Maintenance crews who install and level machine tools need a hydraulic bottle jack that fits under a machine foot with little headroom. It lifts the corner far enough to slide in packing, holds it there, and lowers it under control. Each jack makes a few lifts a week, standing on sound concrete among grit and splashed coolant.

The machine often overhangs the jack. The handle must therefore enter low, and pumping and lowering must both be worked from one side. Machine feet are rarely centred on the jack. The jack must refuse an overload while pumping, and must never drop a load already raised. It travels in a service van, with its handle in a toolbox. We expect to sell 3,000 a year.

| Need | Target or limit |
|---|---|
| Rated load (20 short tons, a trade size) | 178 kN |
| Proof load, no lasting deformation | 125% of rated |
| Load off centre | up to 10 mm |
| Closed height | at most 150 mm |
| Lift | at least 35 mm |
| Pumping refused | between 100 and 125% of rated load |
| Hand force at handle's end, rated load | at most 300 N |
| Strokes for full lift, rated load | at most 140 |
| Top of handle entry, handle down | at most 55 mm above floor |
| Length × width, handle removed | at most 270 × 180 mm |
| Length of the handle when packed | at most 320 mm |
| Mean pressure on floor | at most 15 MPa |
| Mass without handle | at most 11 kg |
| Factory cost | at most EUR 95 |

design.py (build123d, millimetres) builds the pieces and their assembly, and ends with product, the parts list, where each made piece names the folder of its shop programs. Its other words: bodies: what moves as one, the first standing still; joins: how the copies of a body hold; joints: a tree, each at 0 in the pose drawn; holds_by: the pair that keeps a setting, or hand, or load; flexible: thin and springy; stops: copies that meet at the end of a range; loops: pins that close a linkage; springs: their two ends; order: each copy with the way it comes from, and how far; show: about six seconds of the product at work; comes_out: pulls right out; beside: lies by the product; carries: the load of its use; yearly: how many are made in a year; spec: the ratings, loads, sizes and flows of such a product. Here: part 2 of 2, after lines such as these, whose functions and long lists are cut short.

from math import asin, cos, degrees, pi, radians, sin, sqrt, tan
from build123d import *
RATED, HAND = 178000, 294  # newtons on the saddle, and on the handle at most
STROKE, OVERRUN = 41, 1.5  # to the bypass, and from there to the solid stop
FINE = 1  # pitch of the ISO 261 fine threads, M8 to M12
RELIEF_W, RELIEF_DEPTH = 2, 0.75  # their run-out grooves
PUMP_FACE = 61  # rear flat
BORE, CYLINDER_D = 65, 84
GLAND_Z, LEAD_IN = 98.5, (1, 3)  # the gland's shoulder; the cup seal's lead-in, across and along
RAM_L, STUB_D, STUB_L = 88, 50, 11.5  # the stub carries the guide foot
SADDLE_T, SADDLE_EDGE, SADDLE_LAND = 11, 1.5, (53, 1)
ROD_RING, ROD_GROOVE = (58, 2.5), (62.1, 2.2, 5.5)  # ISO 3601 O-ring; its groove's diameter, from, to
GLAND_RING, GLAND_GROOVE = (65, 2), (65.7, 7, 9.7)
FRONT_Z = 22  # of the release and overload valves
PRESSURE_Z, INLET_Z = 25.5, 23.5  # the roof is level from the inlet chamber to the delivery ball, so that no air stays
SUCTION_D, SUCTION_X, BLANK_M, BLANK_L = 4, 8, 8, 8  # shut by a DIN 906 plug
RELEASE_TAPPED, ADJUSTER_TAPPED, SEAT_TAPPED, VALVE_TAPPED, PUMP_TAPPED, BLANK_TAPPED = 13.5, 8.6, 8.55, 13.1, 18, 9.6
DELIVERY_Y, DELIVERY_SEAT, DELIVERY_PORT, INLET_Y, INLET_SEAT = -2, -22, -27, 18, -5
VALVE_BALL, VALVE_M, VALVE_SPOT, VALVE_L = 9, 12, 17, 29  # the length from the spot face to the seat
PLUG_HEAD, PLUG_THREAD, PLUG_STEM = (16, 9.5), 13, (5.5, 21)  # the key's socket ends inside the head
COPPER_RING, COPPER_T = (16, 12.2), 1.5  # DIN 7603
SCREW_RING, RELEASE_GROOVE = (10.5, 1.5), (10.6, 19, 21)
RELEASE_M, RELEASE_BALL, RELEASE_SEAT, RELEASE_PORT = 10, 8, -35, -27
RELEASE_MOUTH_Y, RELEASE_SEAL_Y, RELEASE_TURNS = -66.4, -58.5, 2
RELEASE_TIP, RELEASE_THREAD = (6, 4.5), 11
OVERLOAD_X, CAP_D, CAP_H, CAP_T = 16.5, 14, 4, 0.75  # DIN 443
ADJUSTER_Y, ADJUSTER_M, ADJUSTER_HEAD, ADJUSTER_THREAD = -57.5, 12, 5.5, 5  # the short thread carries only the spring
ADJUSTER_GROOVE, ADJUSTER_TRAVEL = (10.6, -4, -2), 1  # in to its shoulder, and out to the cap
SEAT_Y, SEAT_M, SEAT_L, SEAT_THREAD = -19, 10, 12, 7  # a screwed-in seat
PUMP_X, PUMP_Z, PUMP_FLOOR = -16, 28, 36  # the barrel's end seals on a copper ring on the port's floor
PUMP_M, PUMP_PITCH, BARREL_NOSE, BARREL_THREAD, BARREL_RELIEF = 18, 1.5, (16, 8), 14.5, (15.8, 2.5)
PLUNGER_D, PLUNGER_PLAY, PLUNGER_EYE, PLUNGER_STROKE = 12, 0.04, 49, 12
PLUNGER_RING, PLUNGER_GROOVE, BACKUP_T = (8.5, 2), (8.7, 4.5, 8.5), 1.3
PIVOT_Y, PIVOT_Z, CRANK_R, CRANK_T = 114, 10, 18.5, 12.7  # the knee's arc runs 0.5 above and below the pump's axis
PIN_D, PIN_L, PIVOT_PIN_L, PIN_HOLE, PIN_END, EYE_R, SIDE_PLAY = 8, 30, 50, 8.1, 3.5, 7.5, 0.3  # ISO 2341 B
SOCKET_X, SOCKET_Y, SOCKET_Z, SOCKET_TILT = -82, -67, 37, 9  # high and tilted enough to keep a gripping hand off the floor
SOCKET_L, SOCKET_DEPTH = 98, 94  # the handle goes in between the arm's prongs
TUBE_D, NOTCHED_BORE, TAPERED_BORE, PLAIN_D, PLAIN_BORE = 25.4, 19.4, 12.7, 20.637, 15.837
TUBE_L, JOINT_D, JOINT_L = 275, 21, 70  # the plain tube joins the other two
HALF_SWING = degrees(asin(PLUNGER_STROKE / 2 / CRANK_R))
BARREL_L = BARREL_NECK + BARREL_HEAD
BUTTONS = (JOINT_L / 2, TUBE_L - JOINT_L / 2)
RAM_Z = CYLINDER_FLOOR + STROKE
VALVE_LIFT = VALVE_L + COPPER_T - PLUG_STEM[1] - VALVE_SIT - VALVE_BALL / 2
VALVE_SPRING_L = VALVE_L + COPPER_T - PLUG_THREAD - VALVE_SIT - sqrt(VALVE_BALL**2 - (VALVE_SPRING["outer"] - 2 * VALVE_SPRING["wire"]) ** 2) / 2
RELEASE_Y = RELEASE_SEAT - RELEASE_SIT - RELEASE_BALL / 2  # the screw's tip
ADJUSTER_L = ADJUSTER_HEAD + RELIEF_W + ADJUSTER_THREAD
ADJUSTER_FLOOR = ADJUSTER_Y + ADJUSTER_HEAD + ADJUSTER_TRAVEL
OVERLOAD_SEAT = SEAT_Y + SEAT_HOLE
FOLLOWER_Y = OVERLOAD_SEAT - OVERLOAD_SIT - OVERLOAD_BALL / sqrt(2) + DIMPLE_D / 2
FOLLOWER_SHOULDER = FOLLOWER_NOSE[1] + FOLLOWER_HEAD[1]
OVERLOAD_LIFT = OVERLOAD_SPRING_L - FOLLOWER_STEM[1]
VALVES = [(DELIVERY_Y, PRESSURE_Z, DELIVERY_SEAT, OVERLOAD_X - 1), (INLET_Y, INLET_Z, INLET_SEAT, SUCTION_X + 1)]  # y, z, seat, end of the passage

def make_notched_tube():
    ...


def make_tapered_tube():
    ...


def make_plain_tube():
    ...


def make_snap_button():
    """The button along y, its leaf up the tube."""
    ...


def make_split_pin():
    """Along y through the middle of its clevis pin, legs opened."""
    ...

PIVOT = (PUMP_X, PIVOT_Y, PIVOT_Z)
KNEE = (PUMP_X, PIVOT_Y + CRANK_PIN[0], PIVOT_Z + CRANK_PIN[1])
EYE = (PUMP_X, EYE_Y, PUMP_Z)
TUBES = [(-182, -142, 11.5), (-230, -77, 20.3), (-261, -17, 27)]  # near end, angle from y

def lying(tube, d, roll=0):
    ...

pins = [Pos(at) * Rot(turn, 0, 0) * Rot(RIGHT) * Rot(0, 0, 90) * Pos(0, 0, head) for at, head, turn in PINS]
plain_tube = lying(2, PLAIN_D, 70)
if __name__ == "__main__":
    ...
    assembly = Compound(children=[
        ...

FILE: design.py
        *[pin * Pos(0, 0, PIN_END - length) * make_split_pin() for pin, length in zip(pins, (PIVOT_PIN_L, PIN_L, PIN_L))],  # Split pin
        lying(0, TUBE_D, 65) * make_notched_tube(),  # Notched handle tube-1
        lying(1, TUBE_D, 70) * make_tapered_tube(),  # Tapered handle tube-1
        plain_tube * make_plain_tube(),  # Plain handle tube-1

        *[plain_tube * Location((0, 0, z), (0, turn, 0)) * make_snap_button() for z, turn in zip(BUTTONS, (0, 180))],  # Snap button
    ])


def made(name, material, finish, **more):
    return {name: {"folder": name.lower().replace(" handle", "").replace(" ", "_"), "material": material, "finish": finish, **more}}


def thread(male, d, pitch, start, way, length):
    return {"male": male, "d": d, "pitch": pitch, "from": start, "to": Vector(start) + Vector(way) * length}


def put(names, way, travel):
    return [{"put": [name], "from": way, "travel": travel} for name in names.split(", ")]


def group(name, first, *steps):
    return {"group": name, "steps": [{"put": [first]}, *sum(steps, [])]}


def ball_slide(name, at, axis, lift, **more):
    return {"name": name, "type": "slide", "on": "frame", "moves": name, "at": at, "axis": axis, "range": [0, lift], "holds_by": "load", **more}


X, Y, Z, NX, NY, NZ = (1, 0, 0), (0, 1, 0), (0, 0, 1), (-1, 0, 0), (0, -1, 0), (0, 0, -1)
S355, FREE_CUTTING, PAINTED = "structural steel S355", "free-cutting steel 11SMnPb30", "#17181c gloss paint"
PRESSURE = RATED / (pi * BORE**2 / 4)  # MPa
PUMP_FORCE = PRESSURE * pi * PLUNGER_D**2 / 4
HANDLE_REACH = PIVOT_Y - SOCKET_Y - SOCKET_DEPTH + 3 * TUBE_L - 2 * JOINT_L
OPEN, SETTING = 360 * RELEASE_TURNS, 360 * ADJUSTER_TRAVEL / FINE
LINKS = ("left link", "right link")
TANK, UNDER_RAM, IN_PUMP = (0, -48, 50), (0, 0, 45), (PUMP_X, 30, PRESSURE_Z)
PLAIN_WAY = Vector(Y).rotate(Axis.Z, -TUBES[2][2])
PUMPING = [step for n in (2, 1, 0) for step in (
    {"move": {"pump": 2 * HALF_SWING, "inlet": VALVE_LIFT, "delivery": 0}, "seconds": 0.6},
    {"move": {"pump": 0, "inlet": 0, "delivery": VALVE_LIFT, "lift": -STROKE * n / 3}, "seconds": 0.6})]

product = {
    "name": "Low-profile hydraulic bottle jack, 20 tons",
    "yearly": 3000,

    "pieces": {  # the 42CrMo4 is bought quenched and tempered
        **made("Base", S355, PAINTED, threads=[
            thread(False, RELEASE_M, FINE, (0, RELEASE_SEAL_Y, FRONT_Z), Y, RELEASE_TAPPED),
            thread(False, ADJUSTER_M, FINE, (OVERLOAD_X, ADJUSTER_FLOOR, FRONT_Z), Y, ADJUSTER_TAPPED),
            thread(False, SEAT_M, FINE, (OVERLOAD_X, SEAT_Y, FRONT_Z), Y, SEAT_TAPPED),
            *[thread(False, VALVE_M, FINE, (seat - VALVE_L, y, z), X, VALVE_TAPPED) for y, z, seat, _ in VALVES],
            thread(False, PUMP_M, PUMP_PITCH, (PUMP_X, PUMP_FACE, PUMP_Z), NY, PUMP_TAPPED),
            thread(False, BLANK_M, FINE, (SUCTION_X, PUMP_FACE, INLET_Z), NY, BLANK_TAPPED)]),
        **made("Cylinder", S355, PAINTED),
        **made("Shell", "steel DC01", PAINTED),
        **made("Filler plug", "rubber NBR", "black rubber"),
        **made("Ram", "alloy steel 42CrMo4", "chrome"),
        **made("Saddle", "steel C45", "zinc steel"),
        **made("Guide foot", "phosphor bronze", "bronze"),
        **made("Gland", "ductile iron", "blackened steel"),
        **made("Release screw", "steel C45", "blackened steel", threads=[thread(True, RELEASE_M, FINE, (0, 0, RELEASE_TIP[1]), Z, RELEASE_THREAD)]),
        **made("Adjusting screw", FREE_CUTTING, "blackened steel", threads=[thread(True, ADJUSTER_M, FINE, (0, 0, -ADJUSTER_L), Z, ADJUSTER_THREAD)]),
        **made("Overload seat", "alloy steel 42CrMo4", "steel", threads=[thread(True, SEAT_M, FINE, (0, 0, -SEAT_THREAD), Z, SEAT_THREAD)]),
        **made("Follower", FREE_CUTTING, "steel"),
        **made("Overload spring", "spring steel", "steel"),
        **made("Valve plug", "steel C45", "blackened steel", threads=[thread(True, VALVE_M, FINE, (0, 0, -PLUG_THREAD), Z, PLUG_THREAD - RELIEF_W)]),
        **made("Valve spring", "spring steel", "steel"),
        **made("Pump barrel", "alloy steel 42CrMo4", "blackened steel", threads=[thread(True, PUMP_M, PUMP_PITCH, (0, 0, BARREL_NOSE[1]), Z, BARREL_THREAD)]),
        **made("Plunger", "alloy steel 42CrMo4", "ground steel"),
        **made("Anchor", S355, PAINTED),
        **made("Crank", S355, PAINTED),
        **made("Cross bar", S355, PAINTED),
        **made("Arm", S355, PAINTED),
        **made("Socket", S355, PAINTED),
        **made("Link", "alloy steel 42CrMo4", "zinc steel"),
        **made("Notched handle tube", S355, "zinc steel"),
        **made("Tapered handle tube", S355, "zinc steel"),
        **made("Plain handle tube", S355, "zinc steel"),
        "Cup seal": {"bought": "hydraulic piston seal 55 x 65 x 7, polyurethane u-cup, 700 bar", "material": "TPU", "finish": "blue", "grams": 7},
        "Stop ring": {"bought": "round wire snap ring DIN 7993 B70, in a bore 70, wire 3.2", "material": "spring steel", "finish": "blackened steel", "grams": 13},
        "Foot ring": {"bought": "flat wire snap ring DIN 9927 (SW) 50, on a shaft 50, wire 2.3 x 1.5", "material": "spring steel", "finish": "blackened steel", "grams": 4},
        "Wiper": {"bought": "rod wiper 58 x 66 x 5/6.5, NBR rubber", "material": "rubber NBR", "finish": "black rubber", "grams": 5},
        "Ram O-ring": {"bought": "ORING %gx%g" % ROD_RING, "material": "rubber NBR"},
        "Gland O-ring": {"bought": "ORING %gx%g" % GLAND_RING, "material": "rubber NBR"},
        "Release O-ring": {"bought": "ORING %gx%g" % SCREW_RING, "material": "rubber NBR"},
        "Adjuster O-ring": {"bought": "ORING %gx%g" % SCREW_RING, "material": "rubber NBR"},
        "Plunger O-ring": {"bought": "ORING %gx%g" % PLUNGER_RING, "material": "rubber NBR"},
        "Backup ring": {"bought": "split backup ring 8.7 x 12 x 1.3, PTFE", "material": "PTFE", "finish": "white plastic", "grams": 0.2, "flexible": True},
        "Release ball": {"bought": "BALL 8"},
        "Overload ball": {"bought": "BALL 3"},
        "Valve ball": {"bought": "BALL 9"},
        "Plug sealing ring": {"bought": "flat sealing ring DIN 7603 12 x 16 x 1.5, copper, for M12", "material": "copper, annealed", "finish": "copper", "grams": 1.1},
        "Barrel sealing ring": {"bought": "flat sealing ring DIN 7603 12 x 16 x 1.5, copper", "material": "copper, annealed", "finish": "copper", "grams": 1.1},
        "Overload cap": {"bought": "press-in cup plug DIN 443 14 x 4, steel", "material": "mild steel", "finish": "blackened steel", "grams": 1.6},
        "Strainer": {"bought": "push-in oil strainer 7 x 12, nylon cage with 0.2 mm gauze", "material": "PA6", "finish": "white plastic", "grams": 0.2},
        "Snap button": {"bought": "tube snap button 6 mm, single, for tube 20.6 x 2.4", "material": "spring steel", "finish": "zinc steel", "grams": 3, "flexible": True},
        "Blanking plug": {"bought": "taper screw plug DIN906 M8x1, steel, hexagon socket 4, with thread sealant", "material": "mild steel S235", "finish": "blackened steel", "grams": 2.5,
                          "threads": [{**thread(True, BLANK_M, FINE, (0, 0, 0), NZ, BLANK_L), "taper": "1:16"}]},
        "Cross pin": {"bought": "hardened dowel pin 3 m6 x 24, steel, ISO 8734", "material": "hardened steel, 55 HRC", "finish": "blackened steel", "grams": 1.3},
        "Clevis pin": {"bought": "hardened clevis pin ISO2341 B 8 x 30, 2 mm cross hole", "material": "hardened steel, 50 HRC", "finish": "blackened steel", "grams": 15},
        "Pivot pin": {"bought": "hardened clevis pin ISO2341 B 8 x 50, 2 mm cross hole", "material": "hardened steel, 50 HRC", "finish": "blackened steel", "grams": 23},
        "Washer": {"bought": "ISO7089 M8"},
        "Pivot washer": {"bought": "shim ring 8 x 14 x 1, steel, DIN 988", "material": "steel", "finish": "steel", "grams": 0.8},
        "Split pin": {"bought": "opened split pin ISO1234 2 x 12, in 8 mm pin, zinc-plated steel", "material": "mild steel", "finish": "zinc steel", "grams": 0.4,
                      "flexible": True},  # it goes in straight and its legs are then bent open
    },
    "bodies": {  # the clevis pins and their washers can turn in their holes
        "frame": ["Base-1"],
        "ram": ["Ram-1", "Saddle-1", "Guide foot-1", "Foot ring-1", "Cup seal-1"],
        "lever": ["Socket-1", "Arm-1", "Cross bar-1", "Crank-1", "Clevis pin-2", "Washer-1", "Split pin-2"],
        "left link": ["Link-1"],
        "right link": ["Link-2"],
        "plunger": ["Plunger-1", "Plunger O-ring-1", "Backup ring-1", "Clevis pin-3", "Washer-2", "Split pin-3"],
        "release": ["Release screw-1", "Cross pin-1", "Release O-ring-1"],
        "return": ["Release ball-1"],
        "delivery": ["Valve ball-1"],
        "inlet": ["Valve ball-2"],
        "overload": ["Overload ball-1", "Follower-1"],  # two loose pieces that the spring keeps together
        "setting": ["Adjusting screw-1", "Adjuster O-ring-1"],
    },
    "joins": [
        # MAG welds, with the ports stopped: the bevels of cylinder and anchor welded through, oil-tight seams on the shell, 4 mm fillets elsewhere.
        # The cylinder is honed on the base, and both are washed and pressure tested before the shell goes on.
        # The neck's seam draws the gland's seat in, so the seat keeps stock until the shell is welded, and is then ground true to the bore.
        ["Cylinder-1", "Base-1", "weld"], ["Shell-1", "Base-1", "weld"], ["Shell-1", "Cylinder-1", "weld"], ["Anchor-1", "Base-1", "weld"],
        ["Socket-1", "Arm-1", "weld"], ["Cross bar-1", "Arm-1", "weld"], ["Crank-1", "Cross bar-1", "weld"],
        ["Saddle-1", "Ram-1", "press"], ["Guide foot-1", "Ram-1", "press"], ["Cross pin-1", "Release screw-1", "press"],
        ["Overload cap-1", "Base-1", "press"], ["Strainer-1", "Base-1", "press"],
        ["Filler plug-1", "Shell-1", "snap"], ["Stop ring-1", "Cylinder-1", "snap"], ["Foot ring-1", "Ram-1", "snap"],
        ["Snap button-1", "Plain handle tube-1", "snap"], ["Snap button-2", "Plain handle tube-1", "snap"],
    ],
    "joints": [
        # The oil trapped under the cup seal holds the ram, not the seal's friction; the ram can also turn
        {"name": "lift", "type": "slide", "on": "frame", "moves": "ram", "at": (0, 0, GLAND_Z), "axis": Z, "range": [-STROKE, OVERRUN], "holds_by": ["Cup seal-1", "Cylinder-1"]},
        {"name": "pump", "type": "hinge", "on": "frame", "moves": "lever", "at": PIVOT, "axis": NX, "range": [0, 2 * HALF_SWING], "holds_by": "hand"},
        *[{"name": link, "type": "hinge", "on": "lever", "moves": link, "at": KNEE, "axis": X} for link in LINKS],
        {"name": "plunger", "type": "slide", "on": "frame", "moves": "plunger", "at": EYE, "axis": Y, "range": [0, PLUNGER_STROKE]},
        {"name": "release", "type": "screw", "on": "frame", "moves": "release", "at": (0, RELEASE_Y, FRONT_Z), "axis": NY, "pitch": FINE,
         "range": [0, 360 * RELEASE_TAPPED / FINE], "comes_out": True},
        {"name": "setting", "type": "screw", "on": "frame", "moves": "setting", "at": (OVERLOAD_X, ADJUSTER_Y, FRONT_Z), "axis": NY, "pitch": FINE,
         "range": [-SETTING, SETTING]},
        ball_slide("return", (0, RELEASE_SEAT, FRONT_Z), NY, FINE * RELEASE_TURNS, after={"release": OPEN}),
        ball_slide("delivery", (DELIVERY_SEAT, DELIVERY_Y, PRESSURE_Z), NX, VALVE_LIFT),
        ball_slide("inlet", (INLET_SEAT, INLET_Y, INLET_Z), NX, VALVE_LIFT),
        ball_slide("overload", (OVERLOAD_X, OVERLOAD_SEAT, FRONT_Z), NY, OVERLOAD_LIFT),
    ],
    "loops": [{"between": [link, "plunger"], "at": EYE, "axis": X} for link in LINKS],
    "stops": [
        {"joint": "lift", "at": OVERRUN, "between": ["Ram-1", "Gland-1"]},  # the bypass ends the lift; the gland floats 0.7 under its stop ring
        {"joint": "lift", "at": -STROKE, "between": ["Ram-1", "Base-1"]},
        {"joint": "pump", "at": 0, "between": ["Plunger-1", "Base-1"]},
        {"joint": "pump", "at": 2 * HALF_SWING, "between": ["Crank-1", "Anchor-1"]},
        {"joint": "setting", "at": -SETTING, "between": ["Adjusting screw-1", "Base-1"]},
        {"joint": "setting", "at": SETTING, "between": ["Adjusting screw-1", "Overload cap-1"]},
    ],
    "springs": [
        *[{"copy": f"Valve spring-{n}", "from": ["frame", (seat - VALVE_L - COPPER_T + PLUG_THREAD, y, z)],
           "to": [body, (seat - VALVE_L - COPPER_T + PLUG_THREAD + VALVE_SPRING_L, y, z)]}
          for n, body, (y, z, seat, _) in zip((1, 2), ("delivery", "inlet"), VALVES)],
        {"copy": "Overload spring-1", "from": ["setting", (OVERLOAD_X, ADJUSTER_Y + ADJUSTER_L, FRONT_Z)],
         "to": ["overload", (OVERLOAD_X, FOLLOWER_Y - FOLLOWER_SHOULDER, FRONT_Z)]},
    ],
    "order": [
        {"put": ["Base-1"]}, *put("Cylinder-1, Shell-1", Z, 100), *put("Anchor-1", Y, 30),
        *put("Valve ball-1, Valve spring-1, Plug sealing ring-1, Valve plug-1, Valve ball-2, Valve spring-2, Plug sealing ring-2, Valve plug-2", NX, 70),
        *put("Strainer-1, Blanking plug-1, Barrel sealing ring-1", Y, 30),
        group("adjuster", "Adjusting screw-1", put("Adjuster O-ring-1", NY, 10)),
        *put("Overload seat-1, Overload ball-1, Follower-1, Overload spring-1, @adjuster", NY, 60),
        group("release", "Release screw-1", put("Release O-ring-1", Y, 20), put("Cross pin-1", Z, 25)),
        *put("Release ball-1, @release", NY, 40),
        group("gland", "Gland-1", put("Ram O-ring-1, Gland O-ring-1", NZ, 15), put("Wiper-1", Z, 15)),
        group("ram", "Ram-1", put("Cup seal-1, Guide foot-1, Foot ring-1", NZ, 35), put("@gland, Saddle-1", Z, 70)),  # foot and saddle are pressed on at the bench
        *put("@ram, Stop ring-1", Z, 70),
        {"put": ["Pump barrel-1"], "path": [(0, PUMP_FACE - PUMP_FLOOR + 2, 0), (0, 0, 40)]},
        group("plunger", "Plunger-1", put("Backup ring-1, Plunger O-ring-1", NY, 15)),
        {"put": ["@plunger"], "path": [(0, BARREL_L + COPPER_T + 2, 0), (0, 0, 40)]},
        group("lever", "Arm-1", put("Socket-1", (0, -cos(radians(SOCKET_TILT)), sin(radians(SOCKET_TILT))), 40), put("Cross bar-1, Crank-1", X, 30)),
        *put("@lever", Z, 60), *put("Link-1", NX, 35), *put("Link-2", X, 15),
        *put("Pivot pin-1", X, 60), *put("Clevis pin-2, Clevis pin-3", X, 35), *put("Pivot washer-1, Washer-1, Washer-2", NX, 10),
        *put("Split pin-1", Y, 20), *put("Split pin-2, Split pin-3", Z, 12),
        *put("Filler plug-1", Y, 15),  # after filling with oil up to its hole
        *put("Overload cap-1", NY, 10),  # after setting the valve
        group("plain tube", "Plain handle tube-1", put("Snap button-1", -PLAIN_WAY, JOINT_L), put("Snap button-2", PLAIN_WAY, JOINT_L)),
        *put("Notched handle tube-1, Tapered handle tube-1, @plain tube", Z, 40),
    ],
    "beside": ["Notched handle tube-1", "Tapered handle tube-1", "Plain handle tube-1", "Snap button-1", "Snap button-2"],
    "show": [
        {"move": {"release": OPEN}, "seconds": 0.7}, {"move": {"return": FINE * RELEASE_TURNS, "lift": -STROKE}, "seconds": 1.2},
        {"move": {"return": 0, "release": 0}, "seconds": 0.7}, *PUMPING, {"move": {"delivery": 0}, "seconds": 0.2},
    ],
    "carries": [{"on": ["Saddle-1"], "newtons": RATED}],  # the load goes through ram and oil to the base's floor
    "spec": {
        "size": [None, None, RAM_Z + RAM_L + SADDLE_LAND[1] + SADDLE_T],
        # The hand works at the end of the joined tubes, stuck in the socket; its force is stated at the socket's mouth
        "work": [{"drive": "pump", "by": "arm", "out": "plunger", "travel": PLUNGER_STROKE, "newtons": PUMP_FORCE, "rated": HAND * HANDLE_REACH}],
        "loads": [{"in": "Cylinder-1", "bar": 10 * PRESSURE}, {"in": "Pump barrel-1", "bar": 10 * PRESSURE},
                  {"joint": "pump", "newtons": HAND * HANDLE_REACH / (PIVOT_Y - SOCKET_Y)}],
        "flows": [{"of": "hydraulic oil", "bar": bar, "in": start, "out": end, "open": {"lift": -STROKE / 2, **moved}, "shut": {**dict.fromkeys(moved, 0), "lift": -STROKE / 2}}
                  for bar, start, end, moved in (
                      (1, TANK, IN_PUMP, {"inlet": VALVE_LIFT}), (10 * PRESSURE, IN_PUMP, UNDER_RAM, {"delivery": VALVE_LIFT}),
                      (10 * PRESSURE, UNDER_RAM, TANK, {"release": OPEN, "return": FINE * RELEASE_TURNS}),
                      (10 * PRESSURE, IN_PUMP, TANK, {"overload": OVERLOAD_LIFT}), (10 * PRESSURE, UNDER_RAM, TANK, {"lift": OVERRUN}))],
    },
}
